Club pilots who fly radio-controlled electric helicopters want a mid-size machine for smooth aerobatics. They build it from a kit, carry it assembled in a family car and fly it from mown grass in dry weather. We make the mechanical kit and sell it, with spares, through model dealers. The dealers already stock the electrical units below, so the kit must accept them.

The pilot changes the battery at the field without tools. If the motor stops, the helicopter must still come down under full control. After a crash, the owner replaces broken pieces at home with hex keys, screwdrivers and pliers.

The kit must accept:
- a battery of 18.5 V and 5 Ah, 195 x 35 x 40 mm, 630 g, which feeds everything on board
- a motor of 36 mm diameter and 53 mm length, with a 5 mm shaft, two M3 face holes 25 mm apart, 1,070 rpm/V and 35 A continuous
- standard servos with a 40 x 20 mm case and holes at 48 x 10 mm
- one single-axis gyro, for the tail only

| Target | Value |
|---|---|
| Kits a year | 2,000 |
| Flying mass with battery | 2.8 kg at most |
| Main rotor diameter | 1,250 mm at most |
| Length over the tail rotor, blades folded | 1,200 mm at most |
| Height, rotor level | 420 mm at most |
| Flight time at a mean draw of 480 W | 9 minutes |
| Main rotor speed | 1,600 rpm in flight, safe at 2,000 rpm |
| Collective blade pitch | at least 10° each way |
| Balance point | within 10 mm of the rotor axis |
| Tail rotor above flat ground | at least 60 mm |

The designer's answer:

**What the air and the battery allow**

I size the rotor at the mass limit: 2.8 kg is 27.5 N. Blades of 500 mm, bolted 65 mm from the axis, give a 1,130 mm rotor with 1.00 m² of disc. Ideal hover power is 27.5^1.5 / √(2 × 1.2 × 1.00) = 93 W. Going to the full 1,250 mm would save 9 W but push the tail further back, so I stop here. At 1,600 rpm the tips run at 95 m/s. With a 48 mm chord the blade loading in hover is 27.5 / (1.2 × 0.0542 × 95²) = 0.047. Stall comes near 0.15, so the rotor can pull about three times the weight.

Nine minutes at 480 W takes 72 Wh of the pack's 92.5 Wh.

**One motor, two rotors**

The motor would run at 19,800 rpm unloaded. I want about 15,200 rpm in flight, which leaves room for losses and a speed governor. That is 9.5 to 1. Two stages would keep the gears small, but they add a shaft, two bearings and a second mesh. I take one stage: a 21-tooth steel pinion on a 200-tooth acetal gear, module 0.5. The gear is already 101 mm across and stands out through windows in a 42 mm chassis. Module 0.7 would make it 141 mm.

The motor gives 0.0089 N m per ampere. At 35 A that is 0.31 N m, or about 2.8 N m at the mast after losses. At 60 A, the speed controller's peak, it is 4.8 N m. The tooth force is 2.8 / 0.05 = 56 N. One pair of teeth alone would see 56 / (8 × 0.5 × 0.47) = 30 MPa, and 51 MPa at the peak. Shared between the pairs in mesh, I estimate 21 and 36 MPa. That is hard work for acetal, so the gear is a wearing part, held by three screws. Its life isn't shown yet: a bench run at 2.8 N m must set it, and if it is too short the face must be widened. The motor plate is slotted for pinions of 13 to 23 teeth.

For a motor-off landing, a roller clutch sits between gear and mast. The tail drive leaves from the mast itself, so a windmilling rotor still turns the tail. A shaft with bevel gears would need two gearboxes, and a separate tail motor would need its own controller. I choose a toothed belt through the boom with a quarter twist. The boom is 20 x 0.6 mm aluminium tube, 18.8 mm inside. Round a 9-tooth XL pulley the belt's outer corners reach √(8.03² + 3.18²) = 8.6 mm from the centre, against 9.4 mm. Ten teeth would reach 9.4 mm and rub. With 42 teeth on the mast, the tail turns at 7,470 rpm.

The tail must push 2.8 / 0.66 = 4.2 N at rated torque. Blades with a 107.5 mm radius and 26 mm chord would run at a loading of 0.09, which is comfortable. At 4.8 N m they would reach 0.15, the edge of stall. Even in a short burst the nose could then swing out of the pilot's control. So I give the blades a 117.5 mm radius, which brings the loading at that peak down to 0.15 × (107.5 / 117.5)³ = 0.115. With the main rotor at 2,000 rpm, each tail blade pulls about 510 N. The grip, bolt and nut bring this to about 670 N, and the nylon shoulder behind the outer bearing sees 670 / 15.3 = 44 MPa, a little less than in the main grip.

**A head that steadies itself**

The gyro serves only the tail, so the main rotor needs its own damping. I put a flybar with paddles 25 mm above the blades. Each blade grip carries a mixing lever with arms of 10 and 20 mm, which adds two thirds of the swashplate's movement to one third of the flybar's. A washout block on the mast keeps collective from reaching the paddles.

Three servos at 120° work the swashplate directly and the transmitter does the mixing. One servo per function would need a set of mixing cranks, each with its own play. An 8.4 mm lift moves the lever's pivot 5.6 mm. At 26.8 mm from the blade axis that gives 12° of pitch. The 16 mm servo arms swing about 32° for it. If each blade needs 0.3 N m, which is a cautious estimate, collective loads each servo with about 0.08 N m. Its working rating is 0.2 N m.

At 2,000 rpm a 103 g blade pulls 0.103 × 0.288 × 209² = 1,300 N, and this sizes the root. Beech alone would see 1,300 / (4 × 6.9) = 47 MPa at the bolt, too near its crushing strength. I bond and bolt a glass-filled nylon cuff above and below the wood and pass a 7 mm brass bush through all three. If the cuffs carry everything, they see 1,300 / (7 × 4.7) = 40 MPa. The M4 blade bolt has plain shank at both shear planes and sees 52 MPa. Inside the grip, the nylon is loaded most at the shoulder that pushes on the outer bearing. With the grip's own pull added, it sees about 1,350 / 28 = 48 MPa. A thrust bearing takes this pull, so the grip still turns freely.

The mast is 10 x 6 mm case-hardened tube, because the clutch rollers run on it. At 4.8 N m the plain tube sees 28 MPa in shear, and the edges of its cross holes perhaps four times that, 112 MPa, where this steel yields near 600 MPa. But the head also bends the mast at every turn, and fatigue at the holes must still be worked out. The head's M3 cross bolt sees 480 / 7.07 = 68 MPa.

**A chassis that does many jobs**

Flat side plates with spacers would need separate bearing blocks, servo mounts and a battery tray. At 2,000 kits I mould two halves in PA6-GF30, parted on the middle plane, with these built in. Walls are 2.4 mm with 0.6° of draft. Holes across the pull are drilled in a jig. Fourteen M2.5 screws close the halves, and four of them pinch the mast bearings, with spigots round them to register the halves. Most of the other small structural pieces are moulded too. Snap-on links are plain PA6, as their eyes must stretch over the balls. Shafts, studs and hubs are turned.

The battery is about a quarter of the mass, so its place sets the balance. It lies in the nose between the halves, with 1.1 mm free on each side. The canopy is one blown PETG shell on two rubber grommets. It pulls off by hand, then two straps and one plug free the pack.

The skids are bent aluminium tube on moulded struts. They slope 3° so that the tail sits high on the ground. The fin reaches lower than the tail rotor.

**Wiring, building and repair**

The speed controller passes pack voltage to a 5.5 V, 5 A regulator for the radio. With every servo stalled the radio side draws 4.7 A. Servo leads run outside the walls, and those of the front servos are tied clear of the mast. There is no main fuse, because it would also cut the radio. Low voltage stops only the motor.

The left half lies flat and takes its two inner servos. The mast goes in complete with belt, clutch, gear and swashplate. The belt is drawn through the boom, then the right half closes over everything. Motor, tail, landing gear, head, most rods and electronics follow. Pulling the boom back tensions the belt. Blades, grips, struts and tail pieces come off without opening the chassis, but a new belt or mast means opening it.

**Check against the brief**

- Flying mass: my budget is 2.4 kg and the pieces add up nearer 2.55 kg. Both are inside 2.8 kg, to be weighed.
- Rotor diameter: met, 1,130 mm.
- Length: met, 1,073 mm from nose to tail rotor tip.
- Height: met, 367 mm.
- Flight time: met on energy, with 78% of the pack used. To be flown.
- Rotor speed: 1,600 rpm is within the motor's reach. At 2,000 rpm the nylon at the root sees up to 48 MPa, against about 100 MPa for moist PA6-GF30 at room temperature. Heat, creep and repeated starts lower that limit and have to be calculated, and a spin test must prove the bonded blade. The static rating of the tail's thrust bearings must be confirmed above 700 N.
- Collective pitch: met, 12° each way.
- Balance: estimated at 6.5 mm behind the mast, to be tested.
- Tail rotor clearance: met, 72 mm on flat ground.
- Battery change without tools: met.
- Motor-off landing: provided for by the clutch and the mast-driven tail, to be flown. The clutch's torque rating must be confirmed above 4.8 N m.
- Repair with the tools named: met, because we sell spares made up wherever a joint needs more than these tools. Blades come with their cuffs bonded, and grips with their brass inserts set. Pulley pins need a punch, so the mast and tail shaft come with their pulleys pinned on. Rod guides and brace ends are glued, so the boom comes with its guides on and the stabiliser's clamp between them, and the braces with their ends. The washout block and seesaw come with their inserts, which are set hot. The canopy comes with its windscreen glued on, the swashplate with its ball pressed in and its bearing glued, the freewheel hub with its clutch pressed in, and the yoke with its pins. A bent mast then costs the owner a pulley as well, and a broken stabiliser clamp costs a boom.
- 2,000 kits a year: the processes suit it; not costed.
- Dealers' units: met for the battery (196.5 x 37.2 x 42 mm of room), the motor (M3 slots 25 mm apart) and the gyro (its own platform). Open for the servos: the case outline and holes fit, but the front pair have only 22.2 mm each behind their lugs. That suits the low-profile case drawn, 25 mm high, not a full-height one of about 36 mm. Either the front servos move apart and the canopy is widened to clear them and the rear one, or the client accepts low-profile ones only; that answer isn't in yet.

The weak spots are the fine acetal teeth with their overhung pinion, and the crowded head. At full collective, cyclic and flybar tilt I estimate only 0.6 mm between a pitch link and its lever's hub. The bent flybar rods swing outward at speed and may pass the grips by little more than 1 mm. Both need checking on the first head.

design.py (build123d, millimetres) builds the pieces and their assembly, and ends with product, the parts list, where each made piece names the folder of its shop programs. Its other words: bodies: what moves as one, the first standing still; joins: how the copies of a body hold; joints: a tree, each at 0 in the pose drawn; stops: copies that meet at the end of a range; loops: pins that close a linkage; couples: gears, screws, belts and cables; cables: drawn only; order: each copy with the way it comes from, and how far; show: about six seconds of the product at work; yearly: how many are made in a year; spec: the ratings, loads, sizes and flows of such a product; drives: what moves each axis; balances: it walks, flies, swims or balances. Part 1 of 4:

FILE: design.py
"""X to the nose, z up the mast, the heels of the skids at z = 0."""
import functools
import math
from collections import namedtuple

from build123d import *


DRAFT, PLAY, BOND = 0.6, 0.15, 0.05  # degrees; play on each side of a moulded lever; gap of a bonded round seat
TIGHT, SNUG, DRIVEN = 0.06, 0.01, 0.04  # interference of a bearing in nylon, of one in metal (each is also shut in along its axis), and of a cup in metal
PIN_HOLE, HINGE_HOLE = {2: 1.98, 3: 2.97}, 2.02  # reamed for a knurled or grooved pin, and for a 2 mm pin to turn in
LEAD_IN, CLOSE_PLAY, INSERT_LENGTH = 0.4, 0.05, 4  # chamfer at the mouth of a seat; play on each side of the levers that drive the swashplate round
PEG_PLAY = 0.16  # across a moulded spigot, peg or key in its socket
X, Y, Z = Vector(1, 0, 0), Vector(0, 1, 0), Vector(0, 0, 1)
ON_FLOOR, HANGING = (Align.CENTER, Align.CENTER, Align.MIN), (Align.CENTER, Align.CENTER, Align.MAX)
PITCH = {2.5: 0.45, 3: 0.5, 4: 0.7, 5: 0.8, 7: 0.5}  # ISO threads; M7 is fine, the others coarse

# Heights on the mast
MAST_D, MAST_BORE, MAST_FOOT, MAST_TOP = 10, 6, 132, 325
CLIP_Z, HUB_Z, GEAR_Z, PULLEY_PIN_Z = 134.5, 136, 147.5, 164.7  # clip, hub and pin
MAST_BEARING, MAST_BEARING_Z = (10, 19, 5), (170, 215)
SWASH_Z, WASHOUT_Z, HEAD_BOLT_Z, ROTOR_Z, FLYBAR_Z = 251, 275, 313, 335, 360
AZIMUTH, TAIL_AZIMUTH = -28, 125

# Drive
MODULE, GEAR_TEETH, GEAR_FACE, GEAR_WEB, BACKLASH = 0.5, 200, 8, 2.5, 0.08  # all backlash comes off the steel pinion; the acetal teeth bear 21 MPa at the rated torque, 36 at the peak
PINION_TEETH, PINION_Z, PINION_FACE, PINION_NECK, PINION_LENGTH, PINION_HUB = 21, 143, 9, 6, 21, 12  # 1600 rpm at nine tenths of full throttle
MOTOR_X = MODULE * (GEAR_TEETH + PINION_TEETH) / 2 + 0.05  # the mesh is set with a strip of paper
MOTOR_D, MOTOR_LENGTH, MOTOR_SHAFT, MOTOR_FLAT, MOTOR_HOLES, MOTOR_Z = 36, 53, 5, 2, 25, 166
PLATE_X, PLATE_THICK, PLATE_SCREW_X, MESH_RANGE = (37, 75), 5, (42, 70), (53.25, 55.75)  # pinions of 13 to 23 teeth
HUB_D, HUB_LENGTH, HUB_FLANGE, HUB_PCD = 20, 20, (34, 4), 27
HUB_BEARING, CLUTCH = (10, 15, 4), (10, 14, 12)  # 6700 and HF1012
BELT_PITCH, BELT_WIDTH, BELT_BACK, PULLEY_TEETH, TAIL_TEETH, PULLEY_FACE = 5.08, 6.35, 1, 42, 9, 7.5  # XL belt of 288 teeth, tensioned by pulling the boom back
PULLEY_R, TAIL_PULLEY_R = (round(n * BELT_PITCH / math.tau - 0.25, 2) for n in (PULLEY_TEETH, TAIL_TEETH))
ROLLER, ROLLER_X, ROLLER_FOOT, ROLLER_NUT_Z = (3, 10, 8), -60, 154, 152.4
ROLLER_Y = TAIL_PULLEY_R + BELT_BACK + ROLLER[1] / 2

# Chassis, as (x, z, corner radius)
HALF, WALL, BEAD = 21, 2.4, 1.5
INSIDE = HALF - WALL
BOOM_D, BOOM_WALL, BOOM_Z, BOOM_X = 20, 0.6, 158, (-645.5, -72)
BOOM_NOTCH, BOOM_PEG, PEG_REACH = (3, 9), (4, 12), 0.8  # width and length of the notch for the chassis' key; size and place of the holes for the tail case's pegs
SKID_SLOPE, SKID_HEEL, STRUT_HEIGHT = 3, (-100, 4), 74
SKID = Pos(SKID_HEEL[0], 0, SKID_HEEL[1]) * Rot(0, -SKID_SLOPE, 0)
FLOOR = [(p.X, p.Z) for p in ((SKID * Pos(u, 0, STRUT_HEIGHT)).position for u in (28, 188))]
SHELF_X, SHELF_Z, SHELF_SLOPE = 52, 96, 4.5  # the pack rises into the nose, so that the model balances under the mast
SHELF = Pos(SHELF_X, 0, SHELF_Z) * Rot(0, -SHELF_SLOPE, 0)
SHELF_LENGTH, DECK_Z, PLATFORM_Z, TOWER_Z = 140, (164, 167), 188, 228
NOSE = [(p.X, p.Z) for p in ((SHELF * Pos(u, 0, -WALL)).position for u in (42, SHELF_LENGTH + 3))]
CHASSIS = [(-134, 138, 12), (-122, 113, 25), (-101, 92, 25), (*FLOOR[0], 12), (*FLOOR[1], 4), (*NOSE[0], 4), (*NOSE[1], 0),
           (NOSE[1][0], 127, 8), (94, 124, 12), (82, 173, 8), (38, 173, 4), (38, TOWER_Z, 6), (-57, TOWER_Z, 6), (-57, PLATFORM_Z, 3), (-119, PLATFORM_Z, 8), (-134, 178, 6)]
SKIRT_Z, PUNCH_ANGLE = 152.8, 62  # a cowl covers the pulley and the belt down to the gear; its rows: height, radius round the mast, radius at the rollers
COWL, COWL_ROOM = [(SKIRT_Z, 50, 12), (SKIRT_Z + 0.8, 50, 12), (169.2, 35.4, 9.5)], [(SKIRT_Z - 1, 48, 10), (166.9, 34.6, 7.5)]
BOOM_SWELL = (24, 21.3, 25.2)  # radii of the wall's swelling along the boom: outside, inside and over the rib at its rear end
GEAR_WINDOW = [(-55, 146, 4), (-39, 128, 30), (-17, 112, 30), (42, 110, 4), (42, 140.3, 3), (68, 142.3, 4), (68, 156, 4), (51, 156, 2), (48, SKIRT_Z - 0.4, 2), (-50, SKIRT_Z - 0.4, 3)]
DECK_WINDOW = [(-72, DECK_Z[1] + 1, 7), (-39, DECK_Z[1] + 1, 9), (-39, 183, 3), (-72, 183, 3)]
LIGHTENING = [[(-56, 108, 2), (-29, 108, 1.5), (-56, 131, 1.5)], [(55, 103, 4), (88, 104, 4), (82, 133, 4), (55, 133, 4)], [(126, 107, 3), (158, 109, 3), (158, 120, 3), (126, 119, 3)]]
BOOM_SCREWS = [(x, BOOM_Z + s * 15) for x in (-124, -84) for s in (1, -1)]
BOOM_RIBS, CLAMP_SLIT = (-132, -113, -95, -75), 0.2
GUIDE_SCREWS, GUIDE_X, GUIDE_TOP, GUIDE_FOOT, GUIDE_PIN = [(-51, 221), (-51, 199)], -46, 284, 4.4, 3
MAST_SCREWS, SPIGOT = [(x, z) for x in (23.5, -23.5) for z in (223, 173)], (5.2, 1.4)  # they pinch the mast bearings; spigots round them register the halves
FRAME_SCREWS = BOOM_SCREWS + GUIDE_SCREWS + MAST_SCREWS + [(77, 150), (34, 99), (-20, 98), (-72, 92)]
NUT_POCKET, NUT_SLOT = 5.27, 5.46  # a chassis nut's pocket at its mouth, and an M3 nut's slot at its seat: both narrow until they grip the nut
LEAD_SLOT, TIE = (4.5, 196, 209), (5, 4.5, 2.5)  # the front servos' leads leave through slots and are tied to the walls, clear of the mast
TIES = [(-1, -3, 200, 0), (-1, -42, 195, 0), (-1, -69.5, 139, -50), (1, -42, 221.5, 0)]  # side, x, z and slope of the lead
BOSS_D, BOSS_FLOOR, CORED = 8.8, 5, [(-10.2, -5, 10.6), (-3.4, 3.4, 9.2), (5, 10.2, 10.6)]  # pockets behind the mast bearings: from, to, depth
POST, BRACE_FOOT, BRACE_BOSS = (-44, 210), (-92, 98), 25.5

# Servos: standard case 40 x 20, holes 48 x 10, low profile; the output stands 10 from the middle
SERVO, SERVO_HOLES, SERVO_OFFSET, LUG, LUG_LENGTH, HORN_Z = (40, 20, 25), (48, 10), 10, 2.5, 54, (10.5, 13)
LUG_HOLE, LUG_GROMMET, EYELET = 4.4, (5.8, 1.2), (2.3, 3.2, 5, 0.3)  # each lug hole has a rubber grommet and a brass eyelet
SERVO_BOSS, SERVO_WELL, WELL_WALL = 8, (LUG_LENGTH / 2 + 0.4, SERVO[1] / 2 + 0.9), 1.8  # the inner servos go in from outside, each into a well
SWASH_HORN, TAIL_HORN, SERVO_X, SERVO_Z, TAIL_SERVO = 16, 14, 23.5, 188, (-98, 121.5)

# Linkage: 4.8 mm balls, M2.5 rods
BALL, STAND_OFF, STUD_THREAD, STUD_NECK, STUD_RELIEF, STUD_COLLAR, STUD_KEY = 4.8, 3.8, 6, 2.2, 1, (4.4, 0.8), 1.5
RING, LINK_LENGTH, LINK_SHANK, ROD_GRIP, ROD_WIRE, ROD_THREAD = (7.4, 2.6), 15, 4.6, 6, 2.2, 8
FORK_LENGTH, FORK_WIDTH, TONGUE, LEVER, BUSH = WASHOUT_Z - SWASH_Z, 10, 6, 4, (3.97, 6, 6, 0.6)
BOW_LEG, BOW_ANGLE, BOW_R, BOW_RUNS = 22, 65, 4, (10.5, 63)  # the flybar rods are bent round the grips, with room for their lag and flap, so that their balls lie on the teeter axis
SERVO_SEAT = HORN_Z[1] + STAND_OFF  # the inner servos put their balls on the middle plane

# Swashplate and head
UNIBALL, SWASH_BEARING, SWASH_BEARING_Z = (10, 19, 6), (25, 32, 4), -10.5  # a ball of GE10 size and a 6705
INNER_FLANGE, INNER_HEIGHT, INNER_BORE, OUTER_D, OUTER_ARM = 33, 7, 17.5, 38, (23.5, 23.5 + STUD_THREAD)
INNER_R = INNER_FLANGE / 2 + STAND_OFF
WASHOUT_BOSS, WASHOUT_ARM, WASHOUT_PIN_X, WASHOUT_LENGTH = 10, 24.4, 8, 14
YOKE_D, YOKE_HALF, YOKE_FOOT, YOKE_CHEEK, DAMPER_BORE = 18, 18, 296, 7, 12.3  # the O-rings are squeezed 13%
SEESAW_D, TEETER, TEETER_STOP = 7.6, 15, 5.5
SPINDLE_D, O_RING, O_RING_X = 8, (8, 2.5), (12.25, 16.75)
PITCH_ARM, SEESAW_ARM = (11.5, 16.5), -14
MIXER = (-20, 10)  # the balls of the seesaw's link and of the pitch rod, whose link clears the lever's hub at full collective, cyclic and teeter
SHIM = 0.5
MIXER_FACE, MIXER_BOSS = (PITCH_ARM[1] + SHIM + thick for thick in (LEVER, STUD_THREAD))
FLYBAR_D, FLYBAR_LENGTH, FLYBAR_THREAD, PADDLE, PADDLE_GRIP, SMALL_BEARING = 3, 400, 23, (80, 42), 18, (3, 6, 2.5)
FLYBAR_FLAT = (5, 0.3)  # length and depth; the two flats centre the flybar and set its pitch
CONTROL_FRAME, CONTROL_SET = (WASHOUT_ARM, 34), (27, FLYBAR_D / 2 - FLYBAR_FLAT[1] + 6)
Grip = namedtuple("Grip", "d start bearing land thrust fork bolt_x end gap bolt seat")
MAIN_GRIP = Grip(21, YOKE_HALF + 1, (SPINDLE_D, 14, 4), 10, 4, 49, 65, 75, 12, 4, 11.5)
TAIL_GRIP = Grip(13, 7.5, (4, 8, 3), 5, 3.5, 26, 33, 38, 4.4, 3, 9.5)  # the bolt's head and nut stand far out, and offset half of the blade's pull toward flat pitch
BLADE_LENGTH, CHORD, BLADE_THICK, BLADE_LEAD, BLADE_ROOT, BLADE_HOLE = 500, 48, 6.8, 14, 15, 7.1  # chord, section and root
SPAR, BLADE_TAPER = 23, (41, 55)  # the beech part of the chord; where the light trailing strip begins, and its mitre
WEIGHT_D, WEIGHT_X, WEIGHT_AT = 3, (100, 480), (6 - BLADE_LEAD, -0.85)  # a rod in the nose brings the section's centre of mass to 31% of the chord
CUFF_LENGTH, CUFF_SCREWS = 62, [(21, -2), (35, -2)]
TAIL_RADIUS, TAIL_CHORD = 117.5, 26

# Tail
TAIL_X, TAIL_SHAFT_D, TAIL_BEARING, TAIL_BEARING_Y = -660.5, 5, (5, 10, 4), 8
CASE_D, CASE_HALF, CASE_SLEEVE, CASE_EAR, CASE_SCREWS = 29, 13.5, (25, 40), 5, [(-19, 0), (34, 14.5), (34, -14.5)]
RING_Y, RING_WIDTH, RING_BOSS, SLIDER_BEARING, TAIL_HUB_Y, TAIL_ARM, TAIL_ARM_X = 23.5, 6, 12, (7, 11, 2.5), 65.5, 9.5, 13
SLEEVE_FLANGE, SLEEVE_NOSE, SLIDER_SHIM, PITCH_PLATE_Y, TAIL_HUB_R = (8.2, 1), (6, 14), 1, (35, 38.5), 5.5  # the nose makes the sleeve twice as long as its ball stands off
CRANK_ARM, CRANK_Z, CRANK_HUB, RING_LEAN = 18, 138.8, 6, 1.5  # the pitch ring rocks as far each way as the arm swings
FIN_THICK, FIN_CLAMP_X, FIN_CLAMP_LENGTH, FIN_PAD, FIN_SCREW_Y, CLAMP_LUG, BRACE_DROP = 3, -466, 14, 12.5, 13, 4.8, 15
ROD_GUIDE_X, BRACE_D, BRACE_WALL, BRACE_EYE, BRACE_SOCKET = (-484, -279), 5, 0.5, 4, (10.5, 22)
PUSHROD_Z = TAIL_SERVO[1] + TAIL_HORN - 1  # halfway through its dip as the horn swings

# Landing gear, along the skids from their heels
TRACK, SKID_D, SKID_WALL, SKID_RUN, SKID_BEND, SKID_TOE = 160, 7, 1, (3, 243), (25, 24), 27
STRUT_U, STRUT_RAKE, STRUT_WIDTH, STRUT_THICK, STRUT_BOLT_Y, STRUT_SLEEVE = (64, 190), 20, 18, 4.4, 12, (11.5, 26)
SKID_RING_U, AERIAL = (48, 134, 206), (48, 51)

# Canopy rows: x, bottom, top, half width, height of the widest line, fullness above and below it
CANOPY = [(-90, 84, 300, 40, 135, 3.2, 3.2), (-40, 84, 300, 43, 135, 3.2, 3.2), (15, 84, 288, 46, 134, 3.1, 3.2), (55, 84, 268, 47, 132, 2.8, 3.2),
          (85, 84, 254, 47, 131, 2.5, 3.1), (130, 85, 238, 45, 130, 2.3, 3), (175, 89, 217, 41, 130, 2.2, 2.8), (210, 95, 192, 36, 130, 2.2, 2.6),
          (242, 104, 170, 28, 130, 2.2, 2.4), (268, 113, 154, 20, 130, 2.1, 2.2), (286, 120, 140, 10.5, 129, 2, 2), (293, 125, 133, 4, 129, 2, 2)]
CHINE, WINDOW_CORNER = 1.5, 5.5  # a soft crease along the widest line; the least corner radius of the opening under the windscreen
CANOPY_WALL, SCREEN_WALL, SCREEN_LAP, GLUE_LINE, GROMMET, POST_PEG = 1, 1, 4, 0.1, (10, 7, 5), 4  # the grommets grip the pegs, so the canopy comes off by hand
CANOPY_TRIM = [(77, 70, 0), (76, 90, 6), (48, 93, 3), (67, 118, 25), (67, 158, 40), (16, 189, 120), (-35, 203, 120), (-87, 209, 6), (-46, 239, 120),
               (6, 260, 120), (50, 267, 6), (58, 310, 0), (-110, 310, 0), (-110, 70, 0)]  # its lower lip butts against the front strut; the rim is not rolled in
SCREEN = [(-14, 226, 7), (42, 204, 120), (101, 166, 10), (200, 165, 150), (262, 180, 0), (262, 280, 0), (92, 280, 0), (70, 251, 25)]

# Electrics: sealed units, drawn as their cases
BATTERY, STRAP_U, STRAP, CONNECTOR_AT = (195, 35, 40), (84, 128), (16, 2), (111, 112)  # the straps go round outside the walls
ROOF, LIP = (28, BATTERY[2] + 2), (BATTERY[0] + 1.5, 6, 10)  # a roof keeps the pack from the pinion: length and height; a lip stops it in front: place, height and half width
RECEIVER, RECEIVER_AT, RECEIVER_TILT = (44, 24, 15), (-80, 115), -42
CONTROLLER, CONTROLLER_AT = (70, 19, 10), (-14, 96)
RAIL_TIE_X = 24  # along the controller
GYRO, GYRO_X, REGULATOR, REGULATOR_X, FOAM = (45, 34, 26), -103, (19, 30, 17), -69, 2

HEAD = Pos(0, 0, ROTOR_Z) * Rot(0, 0, AZIMUTH)
TAIL = Pos(TAIL_X, 0, BOOM_Z) * Rot(90, 0, 0)  # z runs out along the tail shaft
TAIL_ROTOR = TAIL * Rot(0, 0, TAIL_AZIMUTH)
SIDE = Plane.XZ  # the right half lies along its normal


# Outlines and holes

def at(origin, z_dir=Z, x_dir=None):
    return Plane(origin=origin, x_dir=x_dir, z_dir=z_dir).location


def polar(r, angle):
    return r * math.cos(math.radians(angle)), r * math.sin(math.radians(angle))


def closed(runs):
    """A face from corners given as (start, middle of the arc or None, end), joined by straight lines."""
    edges = []
    for (a, m, b), following in zip(runs, runs[1:] + runs[:1]):
        if m is not None:
            edges.append(Edge.make_three_point_arc(a, m, b))
        if (following[0] - b).length > 1e-6:
            edges.append(Edge.make_line(b, following[0]))
    face = Face(Wire(edges))
    return face if face.normal_at().Z > 0 else Face(Wire([e.reversed() for e in edges[::-1]]))


def outline(*corners):
    """A polygon of (x, y) or (x, y, corner radius); radii shrink where a side is too short for them."""
    points, n, runs = [Vector(c[0], c[1]) for c in corners], len(corners), []
    ways = [((points[k - 1] - p).normalized(), (points[(k + 1) % n] - p).normalized()) for k, p in enumerate(points)]
    halves = [math.radians(u.get_angle(v)) / 2 for u, v in ways]
    legs = [c[2] / math.tan(half) if len(c) > 2 else 0 for c, half in zip(corners, halves)]
    for k, (p, (u, v), half) in enumerate(zip(points, ways, halves)):
        leg = legs[k] and legs[k] * min(1, *((points[j] - p).length / (legs[k] + legs[j]) for j in (k - 1, (k + 1) % n)))
        middle = p + (u + v).normalized() * (leg * (1 - math.sin(half)) / math.cos(half)) if leg else None
        runs.append((p + u * leg, middle, p + v * leg))
    return closed(runs)


def around(*circles):
    """A string drawn anticlockwise round circles (x, y, r); it passes a negative radius on the other side."""
    normals = [math.degrees(math.atan2(b[1] - a[1], b[0] - a[0]) - math.acos((a[2] - b[2]) / math.dist(a[:2], b[:2]))) for a, b in zip(circles, circles[1:] + circles[:1])]
    runs = []
    for k, (x, y, r) in enumerate(circles):
        first = normals[k - 1]
        turn = (normals[k] - first) % 360 if r > 0 else -((first - normals[k]) % 360)
        a, m, b = (Vector(x, y) + Vector(polar(r, first + turn * f)) for f in (0, 0.5, 1))
        runs.append((a, m if r else None, b))
    return closed(runs)


def beside(corners, by, shut=True):
    """The corners moved to the left of their run, with radii that stay concentric."""
    points, out = [Vector(c[0], c[1]) for c in corners], []
    for k, (p, c) in enumerate(zip(points, corners)):
        u, v = (p - points[k - 1]).normalized(), (points[(k + 1) % len(points)] - p).normalized()
        if not shut:
            u, v = (v, v) if k == 0 else (u, u) if k == len(points) - 1 else (u, v)
        q = p + Z.cross(u + v) * (by / (1 + u.dot(v)))
        out.append((q.X, q.Y, max(c[2] - math.copysign(1, u.cross(v).Z) * by, 0.3) if len(c) > 2 and c[2] else 0))
    return out


def band(corners, width):
    return outline(*beside(corners, -width / 2, False), *beside(corners, width / 2, False)[::-1])


def block(x0, x1, y0, y1, r=0):
    return outline((x0, y0, r), (x1, y0, r), (x1, y1, r), (x0, y1, r))


def disc(x, y, d):
    return Pos(x, y) * Face(Wire.make_circle(d / 2))


def hexagon(across_flats):
    return outline(*(polar(across_flats / math.sqrt(3), a) for a in range(0, 360, 60)))


def drafted(face, height, angle=DRAFT):
    """A face extruded along its normal (against it, for a negative height), narrowing by the draft."""
    way = face.normal_at() * math.copysign(1, height)
    prism = Solid.extrude(face, way * abs(height))
    return prism.draft([f for f in prism.faces() if abs(f.normal_at().dot(way)) < 0.1], Plane(face.center(), z_dir=way), angle)


def rise(face, height, mode=Mode.ADD, angle=DRAFT):
    add(drafted(face, height, angle), mode=mode)


def slab(face, thickness, mode=Mode.ADD, angle=DRAFT):
    """Extrudes a face both ways from its parting line, with draft."""
    add([drafted(face, s * thickness / 2, angle) for s in (1, -1)], mode=mode)


def spin(*profile, where=Location(), mode=Mode.ADD):
    """Revolves corners (r, z) about the z axis of a place."""
    revolve(where * (Plane.XZ * outline(*profile)), Axis(where), mode=mode)


def rod(start, way, d, length, mode=Mode.ADD):
    with Locations(at(start, way)):
        Cylinder(d / 2, length, align=ON_FLOOR, mode=mode)


Jig = namedtuple("Jig", "at along d depth thread sink", defaults=[0, 0])  # thread: its length, in a hole of thread size d; sink: depth of its countersink


def drill(holes):
    for h in holes:
        r = round(h.d - PITCH[h.d], 2) / 2 if h.thread else h.d / 2
        mouth = [(h.d / 2, -1), (h.d / 2, h.thread), (r, h.thread)] if h.thread else [(r + h.sink, -1), (r + h.sink, 0), (r, h.sink)] if h.sink else [(r, -1)]
        spin((0, -1), *mouth, (r, h.depth), (0, h.depth + 0.6 * r), where=at(h.at, h.along), mode=Mode.SUBTRACT)


def tapped(start, along, d, length):
    return Jig(tuple(start), tuple(along), d, round(length + 1.5 * PITCH[d] + 0.2, 1), length)


def bearing_pair(bearing, foot, top):
    """Two seats with lead-ins, one at each end of a hub along z."""
    seat, wide = (bearing[1] - TIGHT) / 2, bearing[2]
    spin((0, foot), (seat + LEAD_IN, foot), (seat, foot + LEAD_IN), (seat, foot + wide), (seat - 0.5, foot + wide), (seat - 0.5, top - wide), (seat, top - wide),
         (seat, top - LEAD_IN), (seat + LEAD_IN, top), (0, top), mode=Mode.SUBTRACT)


def spigot(where, d, high, male):
    """It registers the halves of a housing: a chamfered stub on one, its socket in the other."""
    if male:
        spin((0, 0), (d / 2, 0), (d / 2, high - 0.3), (d / 2 - 0.3, high), (0, high), where=where)
    else:
        spin((0, 0), ((d + PEG_PLAY) / 2, 0), ((d + PEG_PLAY) / 2, high + 0.2), (0, high + 0.2), where=where, mode=Mode.SUBTRACT)


def aerofoil(chord, thick, lead, edge=0.8):
    """A symmetric section in the YZ plane, its nose at y = -lead."""
    half = lambda t: 5 * thick * (0.2969 * t ** 0.5 - 0.126 * t - 0.3516 * t ** 2 + 0.2843 * t ** 3 - 0.1036 * t ** 4) + edge / 2 * t ** 2  # NACA 00xx
    points = [Vector(0, chord * (k / 8) ** 2 - lead, math.copysign(half((k / 8) ** 2), k)) for k in range(-8, 9)]
    return Face(Wire([Edge.make_spline(points, parameters=list(range(17))), Edge.make_line(points[-1], points[0])]))


def involute(teeth, backlash):
    """A spur gear's outline, pressure angle 20 degrees, with a tooth on the x axis."""
    pitch = MODULE * teeth / 2
    base, root, tip = pitch * math.cos(math.radians(20)), pitch - 1.25 * MODULE, pitch + MODULE
    roll = lambda r: math.tan(a := math.acos(min(base / r, 1))) - a
    half = lambda r: math.degrees((math.pi * MODULE / 2 - backlash) / (2 * pitch) + roll(pitch) - roll(r))
    runs = []
    for k in range(teeth):
        for s in (-1, 1):
            flank = [Vector(polar(r, 360 * k / teeth + s * half(r))) for r in (max(root, base), pitch, tip)]
            foot = Vector(polar(root, 360 * k / teeth + s * half(root)))
            parts = [(foot, None, foot)] * (root < base) + [tuple(flank)]
            runs += parts if s < 0 else [p[::-1] for p in parts[::-1]]
    return closed(runs)


def pulley_teeth(teeth, r):
    """XL grooves: 1.4 deep, 2.7 wide at the mouth and 1.4 at the floor."""
    mouth, floor, step = math.degrees(1.35 / r), math.degrees(0.7 / (r - 1.4)), 360 / teeth
    runs = []
    for k in range(teeth):
        runs.append(tuple(Vector(polar(r - 1.4, k * step + a)) for a in (-floor, 0, floor)))
        runs.append(tuple(Vector(polar(r, k * step + a)) for a in (mouth, step / 2, step - mouth)))
    return closed(runs)


# Canopy

def canopy_row(x):
    """The row at x, on curves through the given rows that never overshoot them."""
    rates = [[(v - u) / (b[0] - a[0]) for u, v in zip(a, b)] for a, b in zip(CANOPY, CANOPY[1:])]
    slopes = [rates[0], *([2 * p * q / (p + q) if p * q > 0 else 0 for p, q in zip(a, b)] for a, b in zip(rates, rates[1:])), rates[-1]]
    k = max(i for i, row in enumerate(CANOPY[:-1]) if row[0] <= x or i == 0)
    h = CANOPY[k + 1][0] - CANOPY[k][0]
    t = (x - CANOPY[k][0]) / h
    return [(1 + 2 * t) * (1 - t) ** 2 * a + t * (1 - t) ** 2 * h * p + t * t * (3 - 2 * t) * b + t * t * (t - 1) * h * q
            for a, b, p, q in zip(CANOPY[k], CANOPY[k + 1], slopes[k], slopes[k + 1])]


def canopy_point(x, angle):
    """A point of the skin, at an angle round from the keel."""
    _, z0, z1, half, mid, above, below = canopy_row(x)
    side, up = math.sin(angle), -math.cos(angle)
    power = above if up > 0 else below
    reach = (abs(side) ** power + abs(up) ** power) ** (-1 / power)
    return Vector(x, half * side * reach, mid + (z1 - mid if up > 0 else mid - z0) * up * reach)


@functools.cache
def canopy_body(grown=0):
    """The solid inside the canopy's skin, grown along its normal."""
    length, sections = CANOPY[-1][0] - CANOPY[0][0], []
    for x in (CANOPY[0][0] + length * math.sin(k / 26 * math.pi / 2) ** 1.2 for k in range(25)):
        points = []
        for angle in (math.tau * k / 28 for k in range(28)):
            normal = (canopy_point(x, angle + 0.01) - canopy_point(x, angle - 0.01)).cross(canopy_point(x + 0.1, angle) - canopy_point(x - 0.1, angle)).normalized()
            crease = CHINE * canopy_row(x)[3] / max(row[3] for row in CANOPY) if abs(math.cos(angle)) < 0.01 else 0
            points.append(canopy_point(x, angle) + Vector(0, normal.Y, normal.Z) * ((grown + crease) / (1 - normal.X ** 2)))
        sections.append(Wire([Edge.make_spline(points, periodic=True, parameters=list(range(29)))]))
    return Solid.make_loft([*sections, Vertex(CANOPY[-1][0] + 2 + grown, 0, CANOPY[-1][4])])


def canopy_half_width(x, z):
    _, _, top, half, mid, power, _ = canopy_row(x)
    return half * (1 - ((z - mid) / (top - mid)) ** power) ** (1 / power)


GROMMET_Y = round(canopy_half_width(*POST) - CANOPY_WALL / 2, 1)
POST_Y = GROMMET_Y - GROMMET[2] / 2
WINDOW = [(x, z, r and max(r, WINDOW_CORNER)) for x, z, r in beside(SCREEN, SCREEN_LAP)]


def make_canopy():
    with BuildPart() as canopy:
        add(canopy_body())
        add(canopy_body(-CANOPY_WALL).moved(Pos(-0.01, 0, 0)), mode=Mode.SUBTRACT)
        for opening in (outline(*CANOPY_TRIM), outline(*WINDOW), disc(*POST, GROMMET[1])):
            extrude(SIDE * opening, 60, both=True, mode=Mode.SUBTRACT)
    return canopy.part


def make_windscreen():
    with BuildPart() as screen:
        add(canopy_body(GLUE_LINE + SCREEN_WALL))
        extrude(SIDE * outline(*SCREEN), 60, both=True, mode=Mode.INTERSECT)
        add(canopy_body(GLUE_LINE), mode=Mode.SUBTRACT)
    return screen.part


# Chassis

STRUT_TOPS = [SKID * Pos(u - STRUT_RAKE, 0, STRUT_HEIGHT) for u in STRUT_U]
FRONT_SERVOS = [at((SERVO_X, s * (HALF + LUG_GROMMET[1]), SERVO_Z), Y * s, Z) for s in (-1, 1)]
REAR_SERVO = at((-SERVO_X, SERVO_SEAT, SERVO_Z), -Y, Z)
RUDDER_SERVO = at((TAIL_SERVO[0], SERVO_SEAT, TAIL_SERVO[1]), -Y, X)
SERVO_SCREWS = [Pos(SERVO_OFFSET + a * SERVO_HOLES[0] / 2, b * SERVO_HOLES[1] / 2, LUG) for a in (-1, 1) for b in (-1, 1)]
INNER_SERVOS, LEDGE = [REAR_SERVO, RUDDER_SERVO], SERVO_SEAT - LUG - LUG_GROMMET[1]
RECEIVER_SEAT = at((RECEIVER_AT[0], -HALF, RECEIVER_AT[1]), -Y, X) * Rot(0, 0, RECEIVER_TILT)


def chassis_holes(side):
    """For the strut bolts, the belt roller, the key that sets the gear mesh (through floor, shelf and roof), and the punch for the pulley's pin (through the cowl)."""
    struts = [Jig(tuple((top * Pos(0, side * STRUT_BOLT_Y, -0.2)).position), tuple(top.z_axis.direction), 3.2, WALL + 0.5) for top in STRUT_TOPS]
    return [*struts, Jig((ROLLER_X, side * ROLLER_Y, DECK_Z[1] + 0.2), (0, 0, -1), 3.1, DECK_Z[1] - ROLLER_NUT_Z + 0.6),
            Jig((MOTOR_X, side * MOTOR_HOLES / 2, FLOOR[1][1] - 2), (0, 0, 1), 4, 11.5), Jig((MOTOR_X, side * MOTOR_HOLES / 2, PINION_Z - 1), (0, 0, -1), 4, 4.5),
            Jig((*polar(side * 43, PUNCH_ANGLE), PULLEY_PIN_Z), (*polar(-side, PUNCH_ANGLE), 0), 3.4, 9)]


def in_wall(solid, y):
    """What lies of a solid beyond y, on the right side."""
    return solid & Solid.extrude(SIDE.offset(y) * block(-200, 100, 100, 200), -Y * 50)


def cowl(rows):
    """Its top and its foot slope by the draft."""
    tilts = [-DRAFT, *[0] * (len(rows) - 2), DRAFT]
    return Solid.make_loft([(Pos(0, 0, z) * Rot(tilt, 0, 0) * around((0, 0, r), (ROLLER_X, 0, tail))).outer_wire() for (z, r, tail), tilt in zip(rows, tilts)], ruled=True)


def round_boom(*profile):
    """Corners (x, r) revolved about the boom."""
    return Solid.revolve(Pos(0, 0, BOOM_Z) * outline((profile[0][0], 0), *profile, (profile[-1][0], 0)), 360, Axis((0, 0, BOOM_Z), X))


def wall_rooms():
    """The hollows behind the right wall's cowl and its swelling."""
    bays = [round_boom((a + 1.5, INSIDE - 1), (a + 2, BOOM_SWELL[1]), (min(b - 2, BOOM_RIBS[-1] - 8), BOOM_SWELL[1]), (b - 1.5, INSIDE - 1)) for a, b in zip(BOOM_RIBS, BOOM_RIBS[1:])]
    return [in_wall(room, INSIDE - 0.01) for room in (cowl(COWL_ROOM), *bays)]


def tongue_relief():
    """Beyond the right wall, the shelf narrows to its lip."""
    start, end = NOSE[1][0], (SHELF * Pos(LIP[0] + WALL, 0, -WALL)).position.X + 0.1
    return Solid.extrude(Pos(0, 0, SHELF_Z) * outline((start, -INSIDE), (start, -2 * HALF), (end, -2 * HALF), (end, -LIP[2])), Z * 30)


def nut_slot(place, y):
    """An M3 nut is pressed along it from the joint face to its stop; the screw's tip has room beyond the nut."""
    open_by = y * math.tan(math.radians(DRAFT))
    half = [(NUT_SLOT / 2 + open_by, -open_by), (NUT_SLOT / 2 + open_by, 4.3), (1.8, 4.3), (1.8, 6)]
    return drafted(SIDE * place * outline(*half, *((-u, v) for u, v in half[::-1])), y + 3.2)


def servo_bosses(side):
    """Where each servo screw enters a half: x, z and its distance from the middle plane."""
    seats = [(FRONT_SERVOS[0], HALF), *((servo, LEDGE) for servo in INNER_SERVOS if side > 0)]
    return [(p.X, p.Z, y) for servo, y in seats for p in ((servo * screw).position for screw in SERVO_SCREWS)]


def chassis_half(side, moulded):
    """The right half (side -1) has the screw heads; the left has the nuts and carries the two inner servos."""
    inner, outer = SIDE.offset(INSIDE), SIDE.offset(HALF)
    flat = lambda place: (place.position.X, place.position.Z)
    across = lambda points, y: [at((x, -y, z), -Y) for x, z in points]
    round_servo = lambda servo, y, a, b, r: at((servo.position.X, -y, servo.position.Z), -Y, servo.x_axis.direction) * block(SERVO_OFFSET - a, SERVO_OFFSET + a, -b, b, r)
    window, wells, shelf = (SERVO[0] / 2 + 0.3, SERVO[1] / 2 + 0.3, 1), INNER_SERVOS * (side > 0), Pos(SHELF_X, SHELF_Z) * Rot(0, 0, SHELF_SLOPE)
    rim, sill = beside(CHASSIS, WALL / 2), beside(GEAR_WINDOW, -WALL / 2 - 0.3)
    seat, width = (MAST_BEARING[1] - TIGHT) / 2, MAST_BEARING[2]
    struts, (swell, _, swell_rib), rear = [Pos(*flat(top)) * Rot(0, 0, SKID_SLOPE) for top in STRUT_TOPS], BOOM_SWELL, CHASSIS[0][0]
    with BuildPart() as half:
        # Side wall, with a bead round its edge and its large windows; the cowl over the belt, the swelling along the boom
        extrude(inner * outline(*CHASSIS), WALL)
        extrude([outer * f for f in (outline(*CHASSIS) - outline(*beside(CHASSIS, 2)), outline(*beside(GEAR_WINDOW, -1.9)), outline(*beside(DECK_WINDOW, -1.9)))], BEAD)
        windows = [inner * outline(*w) for w in (GEAR_WINDOW, DECK_WINDOW, *LIGHTENING)]
        windows += [round_servo(servo, INSIDE, *window) for servo in (FRONT_SERVOS[0], REAR_SERVO)] + [inner * block(LEAD_SLOT[0], SERVO_X, *LEAD_SLOT[1:], 2)]
        windows += [inner * Pos(x, z) * Rot(0, 0, slope) * Pos(0, s * (TIE[0] + 1) / 2) * block(-1.6, 1.6, -0.7, 0.7, 0.3) for tied, x, z, slope in TIES if tied == side for s in (-1, 1)]
        if side < 0:  # slots for the receiver's strap; under the receiver a driver reaches the tail servo's horn
            windows += [RECEIVER_SEAT * Pos(0, s * (RECEIVER[1] / 2 + 1), -WALL) * block(-5.5, 5.5, -1.2, 1.2, 0.5) for s in (-1, 1)]
            windows += [inner * Pos(*TAIL_SERVO) * around((0, 0, 6), (0, TAIL_HORN, 4))]
        extrude(windows, WALL + BEAD, mode=Mode.SUBTRACT)
        add(in_wall(cowl(COWL), HALF - 0.5))
        add(in_wall(round_boom((rear + 0.3, HALF - 1), (rear + 0.8, swell_rib), (rear + 3, swell_rib), (rear + 3.5, swell), (BOOM_RIBS[-1] - 7, swell), (BOOM_RIBS[-1], HALF - 1)), HALF - 0.5))
        add(wall_rooms(), mode=Mode.SUBTRACT)

        # Floor, sill, battery shelf with its lip and roof, gyro platform, roller decks, bearing blocks with their ribs, nut blocks
        give = (INSIDE - ROLLER_Y) * math.tan(math.radians(DRAFT))
        walls = [band([(-108, 101.2), rim[2], rim[3], (rim[4][0] - 2, rim[4][1] - 0.1)], WALL - 0.02), band([(-44, 130.9), sill[1], sill[2], (38, sill[3][1] + 0.1)], WALL),
                 shelf * outline((-WALL, 0.01 - WALL), (LIP[0] + WALL, 0.01 - WALL), (LIP[0] + WALL, LIP[1]), LIP[:2], (LIP[0], 0), (-WALL, 0)), shelf * block(-WALL, ROOF[0], ROOF[1], ROOF[1] + WALL),
                 block(-116, ROLLER_X - 3.5, PLATFORM_Z - WALL, PLATFORM_Z - 0.01), block(ROLLER_X - 8, ROLLER_X + 8, DECK_Z[0] - give, DECK_Z[1] + give),
                 block(ROLLER_X - 4.6, ROLLER_X + 4.6, ROLLER_NUT_Z - 7.4, ROLLER_FOOT + give), *(block(-12.5, 12.5, z - 2.2, z + width + 2.2) for z in MAST_BEARING_Z),
                 *(block(*sorted((x / 2, x * 0.9)), z - WALL / 2, z + WALL / 2) for x, z in ((x, min(z, MAST_BEARING_Z[1] + width + 0.8)) for x, z in MAST_SCREWS)),
                 *(strut * block(-4.6, 4.6, 1.5, WALL + 7.4) for strut in struts)]
        cradle = [*(block(x - WALL / 2, x + WALL / 2, BOOM_Z - 12, BOOM_Z + 12) for x in BOOM_RIBS),
                  *(block(BOOM_RIBS[0] - 0.6, BOOM_RIBS[-1] + 0.6, z - WALL / 2, z + WALL / 2) for z in (BOOM_Z - 11.7, BOOM_Z + 11.7))]
        short = lambda screw: CLAMP_SLIT if screw in BOOM_SCREWS else GUIDE_FOOT / 2 if screw in GUIDE_SCREWS else 0
        add([*(drafted(inner * f, -INSIDE) for f in walls), *(drafted(inner * f, CLAMP_SLIT - INSIDE) for f in cradle),
             *(drafted(inner * disc(*screw, BOSS_D), short(screw) - INSIDE) for screw in FRAME_SCREWS),
             *(drafted(inner * disc(x, z, 5), y - SERVO_BOSS - INSIDE) for x, z, y in servo_bosses(side)),
             *(drafted(round_servo(servo, INSIDE, *(v + WELL_WALL for v in (*SERVO_WELL, 2))), LEDGE - WALL - INSIDE) for servo in wells),
             drafted(inner * (shelf * block(0.1 - WALL, 0, 4, ROOF[1] + 1)), -6), drafted(inner * disc(*BRACE_FOOT, 7), -3),
             drafted(outer * disc(*BRACE_FOOT, 7), BRACE_BOSS - HALF), drafted(outer * disc(*POST, 6.2), POST_Y - HALF)])
        add(tongue_relief(), mode=Mode.SUBTRACT)

        # Servo wells; seats of the boom and the mast bearings, cored from outside; the boom's key, spigots, screw and nut pockets
        for servo in wells:
            rise(round_servo(servo, HALF, *SERVO_WELL, 2), LEDGE - HALF, Mode.SUBTRACT)
            extrude(round_servo(servo, LEDGE, *window), -WALL, mode=Mode.SUBTRACT)
        for x, z, y in servo_bosses(side):
            spin((0, 0), (0.88, 0), (0.8, SERVO_BOSS), (0, SERVO_BOSS), where=at((x, -y, z), Y), mode=Mode.SUBTRACT)
        rod((BOOM_RIBS[0] - 1.5, 0, BOOM_Z), X, BOOM_D, BOOM_RIBS[-1] - BOOM_RIBS[0] + 3, Mode.SUBTRACT)
        if side > 0:
            extrude(SIDE.offset(BOOM_D / 2 - PEG_REACH) * Pos(BOOM_RIBS[-1], BOOM_Z) * block(-1, 1, (PEG_PLAY - BOOM_NOTCH[0]) / 2, (BOOM_NOTCH[0] - PEG_PLAY) / 2, 0.5), 1.5)
        for z in MAST_BEARING_Z:
            spin((0, z - 3), (8.25, z - 3), (8.25, z), (seat, z), (seat, z + width), (8.25, z + width), (8.25, z + width + 3), (0, z + width + 3), mode=Mode.SUBTRACT)
        for x, z in MAST_SCREWS:
            spigot(at((x, 0, z), Y * side), *SPIGOT, male=side > 0)
        add([*(drafted(outer * block(x0, x1, z, z + width, 1), -depth) for z in MAST_BEARING_Z for x0, x1, depth in CORED),
             *(drafted(outer * Pos(x, z) * (disc(0, 0, 5.2) if side < 0 else hexagon(NUT_POCKET)), BOSS_FLOOR - HALF) for x, z in FRAME_SCREWS),
             *(nut_slot(strut * Pos(0, WALL), STRUT_BOLT_Y) for strut in struts), nut_slot(Pos(ROLLER_X, ROLLER_NUT_Z) * Rot(0, 0, 180), ROLLER_Y)], mode=Mode.SUBTRACT)
        for points, start, d, length in ((FRAME_SCREWS, -SPIGOT[1], 2.7, BOSS_FLOOR + SPIGOT[1]), ([BRACE_FOOT], INSIDE - 3, 2.3, BRACE_BOSS), ([(x, MOTOR_Z - PLATE_THICK / 2) for x in PLATE_SCREW_X], INSIDE, 2.7, WALL)):
            with Locations(*across(points, start)):
                Cylinder(d / 2, length, align=ON_FLOOR, mode=Mode.SUBTRACT)
        spin((0, 0), (1.6, 0), (1.4, 9), (0, 9), where=across([POST], INSIDE)[0], mode=Mode.SUBTRACT)
        spin((0, 0), (POST_PEG / 2, 0), (POST_PEG / 2 - 0.06, GROMMET[2] + 0.2), (1.2, GROMMET[2] + 1), (0, GROMMET[2] + 1), where=across([POST], POST_Y)[0])
        if side > 0:
            mirror(about=Plane.XZ, mode=Mode.REPLACE)
        if not moulded:
            drill(chassis_holes(side))
    return half.part


def make_right_chassis(moulded=False):
    return chassis_half(-1, moulded)


def make_left_chassis(moulded=False):
    return chassis_half(1, moulded)


def make_swash_guide():
    top, slot, foot = GUIDE_TOP - TOWER_Z, GUIDE_PIN / 2 + 0.1, GUIDE_SCREWS[0][0] - GUIDE_X
    with BuildPart() as guide:
        slab(Plane.YZ * outline((-5, 1, 1), (5, 1, 1), (5, top, 3), (-5, top, 3)), 6)
        slab(Plane.YZ * block(-slot, slot, 5, top - 4, 1.4), 8, Mode.SUBTRACT, -DRAFT)
        extrude(SIDE * outline((foot - 4, -33.5, 3), (foot + 4, -33.5, 3), (foot + 4, -12, 8), (2.9, -4, 8), (2.9, 3.5), (-2.9, 3.5), (foot - 4, -2, 5)), GUIDE_FOOT / 2, both=True)
        for x, z in GUIDE_SCREWS:
            rod((x - GUIDE_X, -5, z - TOWER_Z), Y, 2.7, 10, Mode.SUBTRACT)
    return guide.part


# Landing gear

STRUT_PARTING = Plane(origin=(0, 0, 0), x_dir=Y, z_dir=(STRUT_HEIGHT, 0, STRUT_RAKE))
STRUT_SET_SCREW = (TRACK - SKID_D) / 2 - 6
STRUT_HOLES = [h for s in (-1, 1) for h in (Jig((-STRUT_RAKE, s * STRUT_BOLT_Y, STRUT_HEIGHT), (0, 0, -1), 3.2, STRUT_THICK + 0.5), tapped((0, s * STRUT_SET_SCREW, 0), Y * s, 3, 7.1))]
AERIAL_EYE = Vector(-STRUT_RAKE * AERIAL[1] / STRUT_HEIGHT, *AERIAL)


def make_strut(moulded=False):
    slant = math.hypot(STRUT_HEIGHT, STRUT_RAKE) / STRUT_HEIGHT
    top = STRUT_HEIGHT * slant - STRUT_THICK / 2
    leg = [(TRACK / 2 - 1.5, 4), (55, 50, 90), (34, top, 28)]
    bow = leg + [(-c[0], *c[1:]) for c in leg[::-1]]
    d, length = STRUT_SLEEVE
    with BuildPart() as strut:
        widths = ((-STRUT_WIDTH / 2, 2), (1.2 - STRUT_WIDTH / 2, 0.2), (0, 0), (STRUT_WIDTH / 2 - 1.2, 0.2), (STRUT_WIDTH / 2, 2))
        loft([Pos(x, 0, 0) * (STRUT_PARTING * band(bow, STRUT_THICK - less)) for x, less in widths], ruled=True)
        for s in (-1, 1):
            foot = at((0, s * TRACK / 2, 0), X, Y)
            spin((0, -length / 2), (d / 2 - 0.3, -length / 2), (d / 2, 0), (d / 2 - 0.3, length / 2), (0, length / 2), where=foot)
            rod((0, s * STRUT_SET_SCREW, 0), Y * s, 6, 5.5)
            spin((0, -length), (SKID_D / 2 + 0.4, -length), (SKID_D / 2 + 0.025, 0), (SKID_D / 2 + 0.4, length), (0, length), where=foot, mode=Mode.SUBTRACT)
        spin((0, -4), (3.2, -4), (3.4, 0), (3.2, 4), (0, 4), where=at(AERIAL_EYE, X, Y))
        rod(AERIAL_EYE - X * 12, X, 2.9, 24, Mode.SUBTRACT)
        if not moulded:
            drill(STRUT_HOLES)
    return strut.part


SKID_TIP = Pos(SKID_RUN[1], 0, SKID_BEND[0]) * Rot(0, -SKID_BEND[1], 0) * Pos(SKID_TOE, 0, -SKID_BEND[0])


def make_skid():
    with BuildPart() as skid:
        with BuildLine(Plane.XZ) as path:
            Line((SKID_RUN[0], 0), (SKID_RUN[1], 0))
            bend = JernArc((SKID_RUN[1], 0), (1, 0), *SKID_BEND)
            Line(bend @ 1, bend @ 1 + (bend % 1) * SKID_TOE)
        sweep(Plane.YZ.offset(SKID_RUN[0]) * (disc(0, 0, SKID_D) - disc(0, 0, SKID_D - 2 * SKID_WALL)), path.line)
    return skid.part


def make_skid_cap():
    plug = SKID_D / 2 - SKID_WALL + 0.12
    with BuildPart() as cap:
        spin((0, 3.5), (4, 3.5, 3), (4, 0), (plug, 0), (plug, -3), (plug - 0.2, -6), (1.3, -6), (1.1, 1), (0, 1))
    return cap.part


def make_skid_ring():
    with BuildPart() as ring:
        spin((SKID_D / 2 - 0.1, -3), (6.4, -3, 1.2), (6.4, 3, 1.2), (SKID_D / 2 - 0.1, 3))
    return ring.part


# Boom, braces and fins

def tube(bore, d, length, edge=0):
    with BuildPart() as piece:
        Cylinder(d / 2, length, align=ON_FLOOR)
        if edge:
            chamfer(piece.edges().filter_by(GeomType.CIRCLE), edge)
        if bore:
            Cylinder(bore / 2, length, align=ON_FLOOR, mode=Mode.SUBTRACT)
    return piece.part


def make_boom():
    """From its rear end; x points to the left. Its notch lets it slide on the chassis' key, to tension the belt."""
    length, (width, deep) = BOOM_X[1] - BOOM_X[0], BOOM_NOTCH
    with BuildPart() as boom:
        add(tube(BOOM_D - 2 * BOOM_WALL, BOOM_D, length))
        rod((-BOOM_D, 0, BOOM_PEG[1]), X, BOOM_PEG[0], 2 * BOOM_D, Mode.SUBTRACT)
        extrude(Plane.YZ * around((0, length - deep + width / 2, width / 2), (0, length + width, width / 2)), BOOM_D, mode=Mode.SUBTRACT)
    return boom.part


BRACES = [(Vector(BRACE_FOOT[0], s * (BRACE_BOSS + BRACE_EYE / 2), BRACE_FOOT[1]), Vector(FIN_CLAMP_X, s * (CLAMP_LUG + BRACE_EYE / 2), BOOM_Z - BRACE_DROP)) for s in (-1, 1)]
BRACE_SPAN = (BRACES[0][1] - BRACES[0][0]).length
BRACE_SKEW = math.degrees(math.asin((BRACE_BOSS - CLAMP_LUG) / BRACE_SPAN))
BRACE_LENGTH = round(BRACE_SPAN - 2 * BRACE_SOCKET[0] - 0.6)


def make_brace():
    return tube(BRACE_D - 2 * BRACE_WALL, BRACE_D, BRACE_LENGTH)


def make_brace_end():
    with BuildPart() as end:
        with Locations(Rot(0, BRACE_SKEW, 0)):
            Box(20, 20, BRACE_EYE)
        extrude(around((0, 0, 3.8), (6, 0, 2.6)), 4, both=True, mode=Mode.INTERSECT)
        spin((0, 7), (1.8, 7), (3.7, BRACE_SOCKET[0] - 0.5), (3.7, BRACE_SOCKET[1]), (0, BRACE_SOCKET[1]), where=at((0, 0, 0), X, Y))
        spin((0, BRACE_SOCKET[0]), (BRACE_D / 2 + 0.02, BRACE_SOCKET[0]), (BRACE_D / 2 + 0.13, BRACE_SOCKET[1]), (0, BRACE_SOCKET[1]), where=at((0, 0, 0), X, Y), mode=Mode.SUBTRACT)
        rod((0, 0, -3), Z, 3.3, 6, Mode.SUBTRACT)
    return end.part


FIN_CLAMP_HOLES = [Jig((0, -CLAMP_LUG, -BRACE_DROP), (0, 1, 0), 3.2, 2 * CLAMP_LUG + 0.5), *(Jig((0, s * FIN_SCREW_Y, FIN_PAD), (0, 0, -1), 1.7, 5.5) for s in (-1, 1))]

def make_fin_clamp(moulded=False):
    wing, foot = FIN_SCREW_Y + 3, -BRACE_DROP - 4
    side = [(CLAMP_LUG, foot, 1), (CLAMP_LUG, -10.7, 0.4), (12.4, -6, 10), (12.4, 4, 8), (11.2, FIN_PAD - 5, 0.8), (wing, FIN_PAD - 5, 1), (wing, FIN_PAD, 1)]
    with BuildPart() as clamp:
        slab(Plane.YZ * outline(*side, *((-y, z, r) for y, z, r in side[::-1])), FIN_CLAMP_LENGTH)
        for way in (X, -X):
            spin((0, 0), (BOOM_D / 2, 0), (BOOM_D / 2 + 0.1, 9), (0, 9), where=at((0, 0, 0), way, Y), mode=Mode.SUBTRACT)
        slab(Plane.YZ * block(-0.6, 0.6, foot - 1, -9), 18, Mode.SUBTRACT, -DRAFT)
        if not moulded:
            drill(FIN_CLAMP_HOLES)
    return clamp.part


STABILISER_SPINE, STABILISER_THICK = [(-80, -4), (-17, 1, 30), (17, 1, 30), (80, -4)], 2


def make_stabiliser():
    half = [(17, 10, 12), (-12, 66, 14), (-42, 71, 1.2), (-31, 28, 70)]
    with BuildPart() as fin:
        extrude(outline(*half, *((x, -y, r) for x, y, r in half[::-1])), 10, both=True)
        extrude(Plane.YZ * band(STABILISER_SPINE, STABILISER_THICK), 50, both=True, mode=Mode.INTERSECT)
        for s in (-1, 1):
            rod((0, s * FIN_SCREW_Y, -1), Z, 2.4, 4, Mode.SUBTRACT)
    return fin.part


def make_fin():
    """About the tail shaft: a bowed leading bar, a trailing bar and two rungs."""
    edge = [(-56, -134, 0.8), (-28, -126, 40), (8, -86, 200), (42, -32, 120), (52, 2, 30), (22, 39, 60), (-32, 54, 0.8), (-15, 37, 60), (-6, 14, 5), (-27, 0, 4), (-7, -20, 8),
            (-13, -54, 200), (-23, -81, 200)]
    openings = [[(-17, 46, 0.6), (-8, 35, 30), (2, 15, 2), (28, 19, 2), (16, 35, 40)], [(3, -20, 2), (39, -21, 2), (27, -46, 2), (-3, -46, 2)],
                [(-4, -49.5, 2), (24.5, -49.5, 2), (4, -83, 2), (-15, -83, 2)], [(-16.5, -86, 2), (2, -86, 2), (-30, -121, 25), (-45, -127.5, 0.6)]]
    with BuildPart() as fin:
        extrude(outline(*edge), FIN_THICK)
        for opening in openings:
            extrude(outline(*opening), FIN_THICK, mode=Mode.SUBTRACT)
        with Locations(*CASE_SCREWS):
            Hole(1.35)
    return fin.part


def make_rod_guide():
    drop = PUSHROD_Z - BOOM_Z
    with BuildPart() as guide:
        slab(around((0, 0, 11.8), (-5.6, -13.4, -2), (0, drop, 4.2), (5.6, -13.4, -2)), 8)
        for way in (Z, -Z):
            spin((0, 0), (BOOM_D / 2 + 0.03, 0), (BOOM_D / 2 + 0.09, 5), (0, 5), where=at((0, 0, 0), way), mode=Mode.SUBTRACT)
        slab(block(-2.4, 2.4, drop - 2.4, drop + 2.2, 2), 10, Mode.SUBTRACT, -DRAFT)
        slab(block(-1.1, 1.1, drop + 4.2, -11.8, 0.8), 10, Mode.SUBTRACT, -DRAFT)
    return guide.part


# Drive

MAST_HOLES = [Jig((0, -MAST_D / 2, z - MAST_FOOT), (0, 1, 0), d, MAST_D + 0.5) for z, d in ((PULLEY_PIN_Z, 3.05), (HEAD_BOLT_Z, 3.1))]
CLIP_GROOVE = (8, 1.05)  # DIN 6799


def make_mast():
    length, groove = MAST_TOP - MAST_FOOT, CLIP_Z - MAST_FOOT
    with BuildPart() as mast:
        add(tube(MAST_BORE, MAST_D, length, 0.5))
        spin((CLIP_GROOVE[0] / 2, groove), (MAST_D, groove), (MAST_D, groove + CLIP_GROOVE[1]), (CLIP_GROOVE[0] / 2, groove + CLIP_GROOVE[1]), mode=Mode.SUBTRACT)
        drill(MAST_HOLES)
    return mast.part


COLLAR = [(MAST_D / 2, 0), (6.3, 0), (6.3, 2.6), (8.6, 2.6), (9, 3), (9, 8.6), (8.6, 9), (MAST_D / 2, 9)]
COLLAR_HOLES = [Jig((0, -9, 5.8), (0, 1, 0), 3, 7, 6)]


def make_collar():
    with BuildPart() as collar:
        spin(*COLLAR)
        drill(COLLAR_HOLES)
    return collar.part


HUB_SCREWS = [polar(HUB_PCD / 2, a) for a in range(30, 390, 120)]
HUB_SEAT = GEAR_Z - GEAR_WEB / 2 - HUB_Z
HUB_HOLES = [tapped((x, y, HUB_SEAT), -Z, 3, HUB_FLANGE[1] + 1) for x, y in HUB_SCREWS]
HUB_OUTSIDE = [(HUB_D / 2 - 0.4, 0), (HUB_D / 2, 0.4), (HUB_D / 2, HUB_SEAT - HUB_FLANGE[1]), (HUB_FLANGE[0] / 2, HUB_SEAT - HUB_FLANGE[1]), (HUB_FLANGE[0] / 2, HUB_SEAT),
               (HUB_D / 2, HUB_SEAT), (HUB_D / 2, HUB_LENGTH - 0.4), (HUB_D / 2 - 0.4, HUB_LENGTH)]


def make_freewheel_hub():
    seat, cup, deep = (HUB_BEARING[1] - SNUG) / 2, (CLUTCH[1] - DRIVEN) / 2, HUB_BEARING[2]
    with BuildPart() as hub:
        spin(*HUB_OUTSIDE, (seat + 0.3, HUB_LENGTH), (seat, HUB_LENGTH - 0.3), (seat, HUB_LENGTH - deep), (cup, HUB_LENGTH - deep), (cup, deep), (seat, deep), (seat, 0.3), (seat + 0.3, 0))
        drill(HUB_HOLES)
    return hub.part


GEAR_HOLES = [Jig((0, 0, -GEAR_FACE / 2), (0, 0, 1), HUB_D + 0.04, GEAR_FACE)]


def make_main_gear(moulded=False):
    rim = MODULE * GEAR_TEETH / 2 - 3
    with BuildPart() as gear:
        Cylinder(rim + 1, GEAR_WEB)
        for a in range(0, 360, 60):
            slab(Rot(0, 0, a) * block(HUB_FLANGE[0] / 2 + 1, rim + 0.5, -0.8, 0.8), GEAR_FACE - 1.5)
        with PolarLocations(32, 6, 30):
            Hole(9.5)
        Hole(HUB_D / 2 - 0.4)
        with Locations(*HUB_SCREWS):
            Hole(1.6)
        extrude(involute(GEAR_TEETH, 0) - disc(0, 0, 2 * rim), GEAR_FACE / 2, both=True)
        if not moulded:
            drill(GEAR_HOLES)
    return gear.part


PINION_SET_Z = PINION_LENGTH - 3
PINION_HOLES = [Jig((0, -PINION_HUB / 2, PINION_SET_Z), (0, 1, 0), 3, 6, 5)]
PINION_ROOT, PINION_TIP = MODULE * (PINION_TEETH / 2 - 1.25), MODULE * (PINION_TEETH / 2 + 1)


def make_pinion():
    neck, hub = PINION_ROOT - 0.025, PINION_FACE + PINION_NECK
    with BuildPart() as pinion:
        extrude(involute(PINION_TEETH, BACKLASH), PINION_FACE)
        spin((0, PINION_FACE), (neck, PINION_FACE), (neck, hub), (PINION_HUB / 2, hub), (PINION_HUB / 2, PINION_LENGTH), (0, PINION_LENGTH))  # the neck lets the hob run out
        Hole(MOTOR_SHAFT / 2)
        drill(PINION_HOLES)
    return pinion.part


PLATE_HOLES = [tapped((x - MOTOR_X, s * INSIDE, -PLATE_THICK / 2), Y * -s, 2.5, 6.5) for x in PLATE_SCREW_X for s in (-1, 1)]
PLATE_SLOTS = [(0, 13), (-MOTOR_HOLES / 2, 3.3), (MOTOR_HOLES / 2, 3.3)]


def make_motor_plate():
    with BuildPart() as plate:
        extrude(block(PLATE_X[0] - MOTOR_X, PLATE_X[1] - MOTOR_X, -INSIDE, INSIDE, 2), -PLATE_THICK)
        for y, width in PLATE_SLOTS:
            extrude(around(*((x - MOTOR_X, y, width / 2) for x in MESH_RANGE)), -PLATE_THICK, mode=Mode.SUBTRACT)
        drill(PLATE_HOLES)
    return plate.part


PULLEY_HOLES = [Jig((0, 0, MAST_BEARING_Z[0] - BOOM_Z), (0, 0, -1), MAST_D, 15), Jig((0, -8, PULLEY_PIN_Z - BOOM_Z), (0, 1, 0), PIN_HOLE[3], 17)]
PULLEY_RIM, PULLEY_LIP = round(PULLEY_R - 4, 1), PULLEY_R + 2.2


def make_drive_pulley(moulded=False):
    foot, top, face = HUB_Z + HUB_LENGTH + SHIM - BOOM_Z, MAST_BEARING_Z[0] - BOOM_Z, PULLEY_FACE / 2
    with BuildPart() as pulley:
        extrude(pulley_teeth(PULLEY_TEETH, PULLEY_R), face, both=True)
        spin((PULLEY_RIM, -face), (PULLEY_LIP, -face), (PULLEY_LIP, -face - 1.2), (PULLEY_RIM, -face - 1.2))
        spin((0, -6), (PULLEY_RIM + 0.2, -6), (PULLEY_RIM, foot), (0, foot), mode=Mode.SUBTRACT)
        spin((0, foot + 2.5), (PULLEY_RIM, foot + 2.5), (PULLEY_RIM + 0.1, face + 1), (0, face + 1), mode=Mode.SUBTRACT)
        spin((0, foot), (8.1, foot), (8, top - 2.7), (6.3, top - 2.7), (6.3, top), (0, top))
        with PolarLocations(17.5, 6):
            Hole(6)
        spin((0, foot), (4.5, foot), (4.7, top), (0, top), mode=Mode.SUBTRACT)
        if not moulded:
            drill(PULLEY_HOLES)
    return pulley.part


def make_drive_pulley_flange():
    """Keeps the belt on in a bank or upside down; a spigot centres it in the pulley's rim."""
    face, bore = PULLEY_FACE / 2, PULLEY_RIM - 1.3
    with BuildPart() as flange:
        spin((bore, face - 1.5), (PULLEY_RIM - 0.1, face - 1.5), (PULLEY_RIM, face), (PULLEY_LIP, face), (PULLEY_LIP, face + 1.2), (bore - 0.05, face + 1.2))
    return flange.part
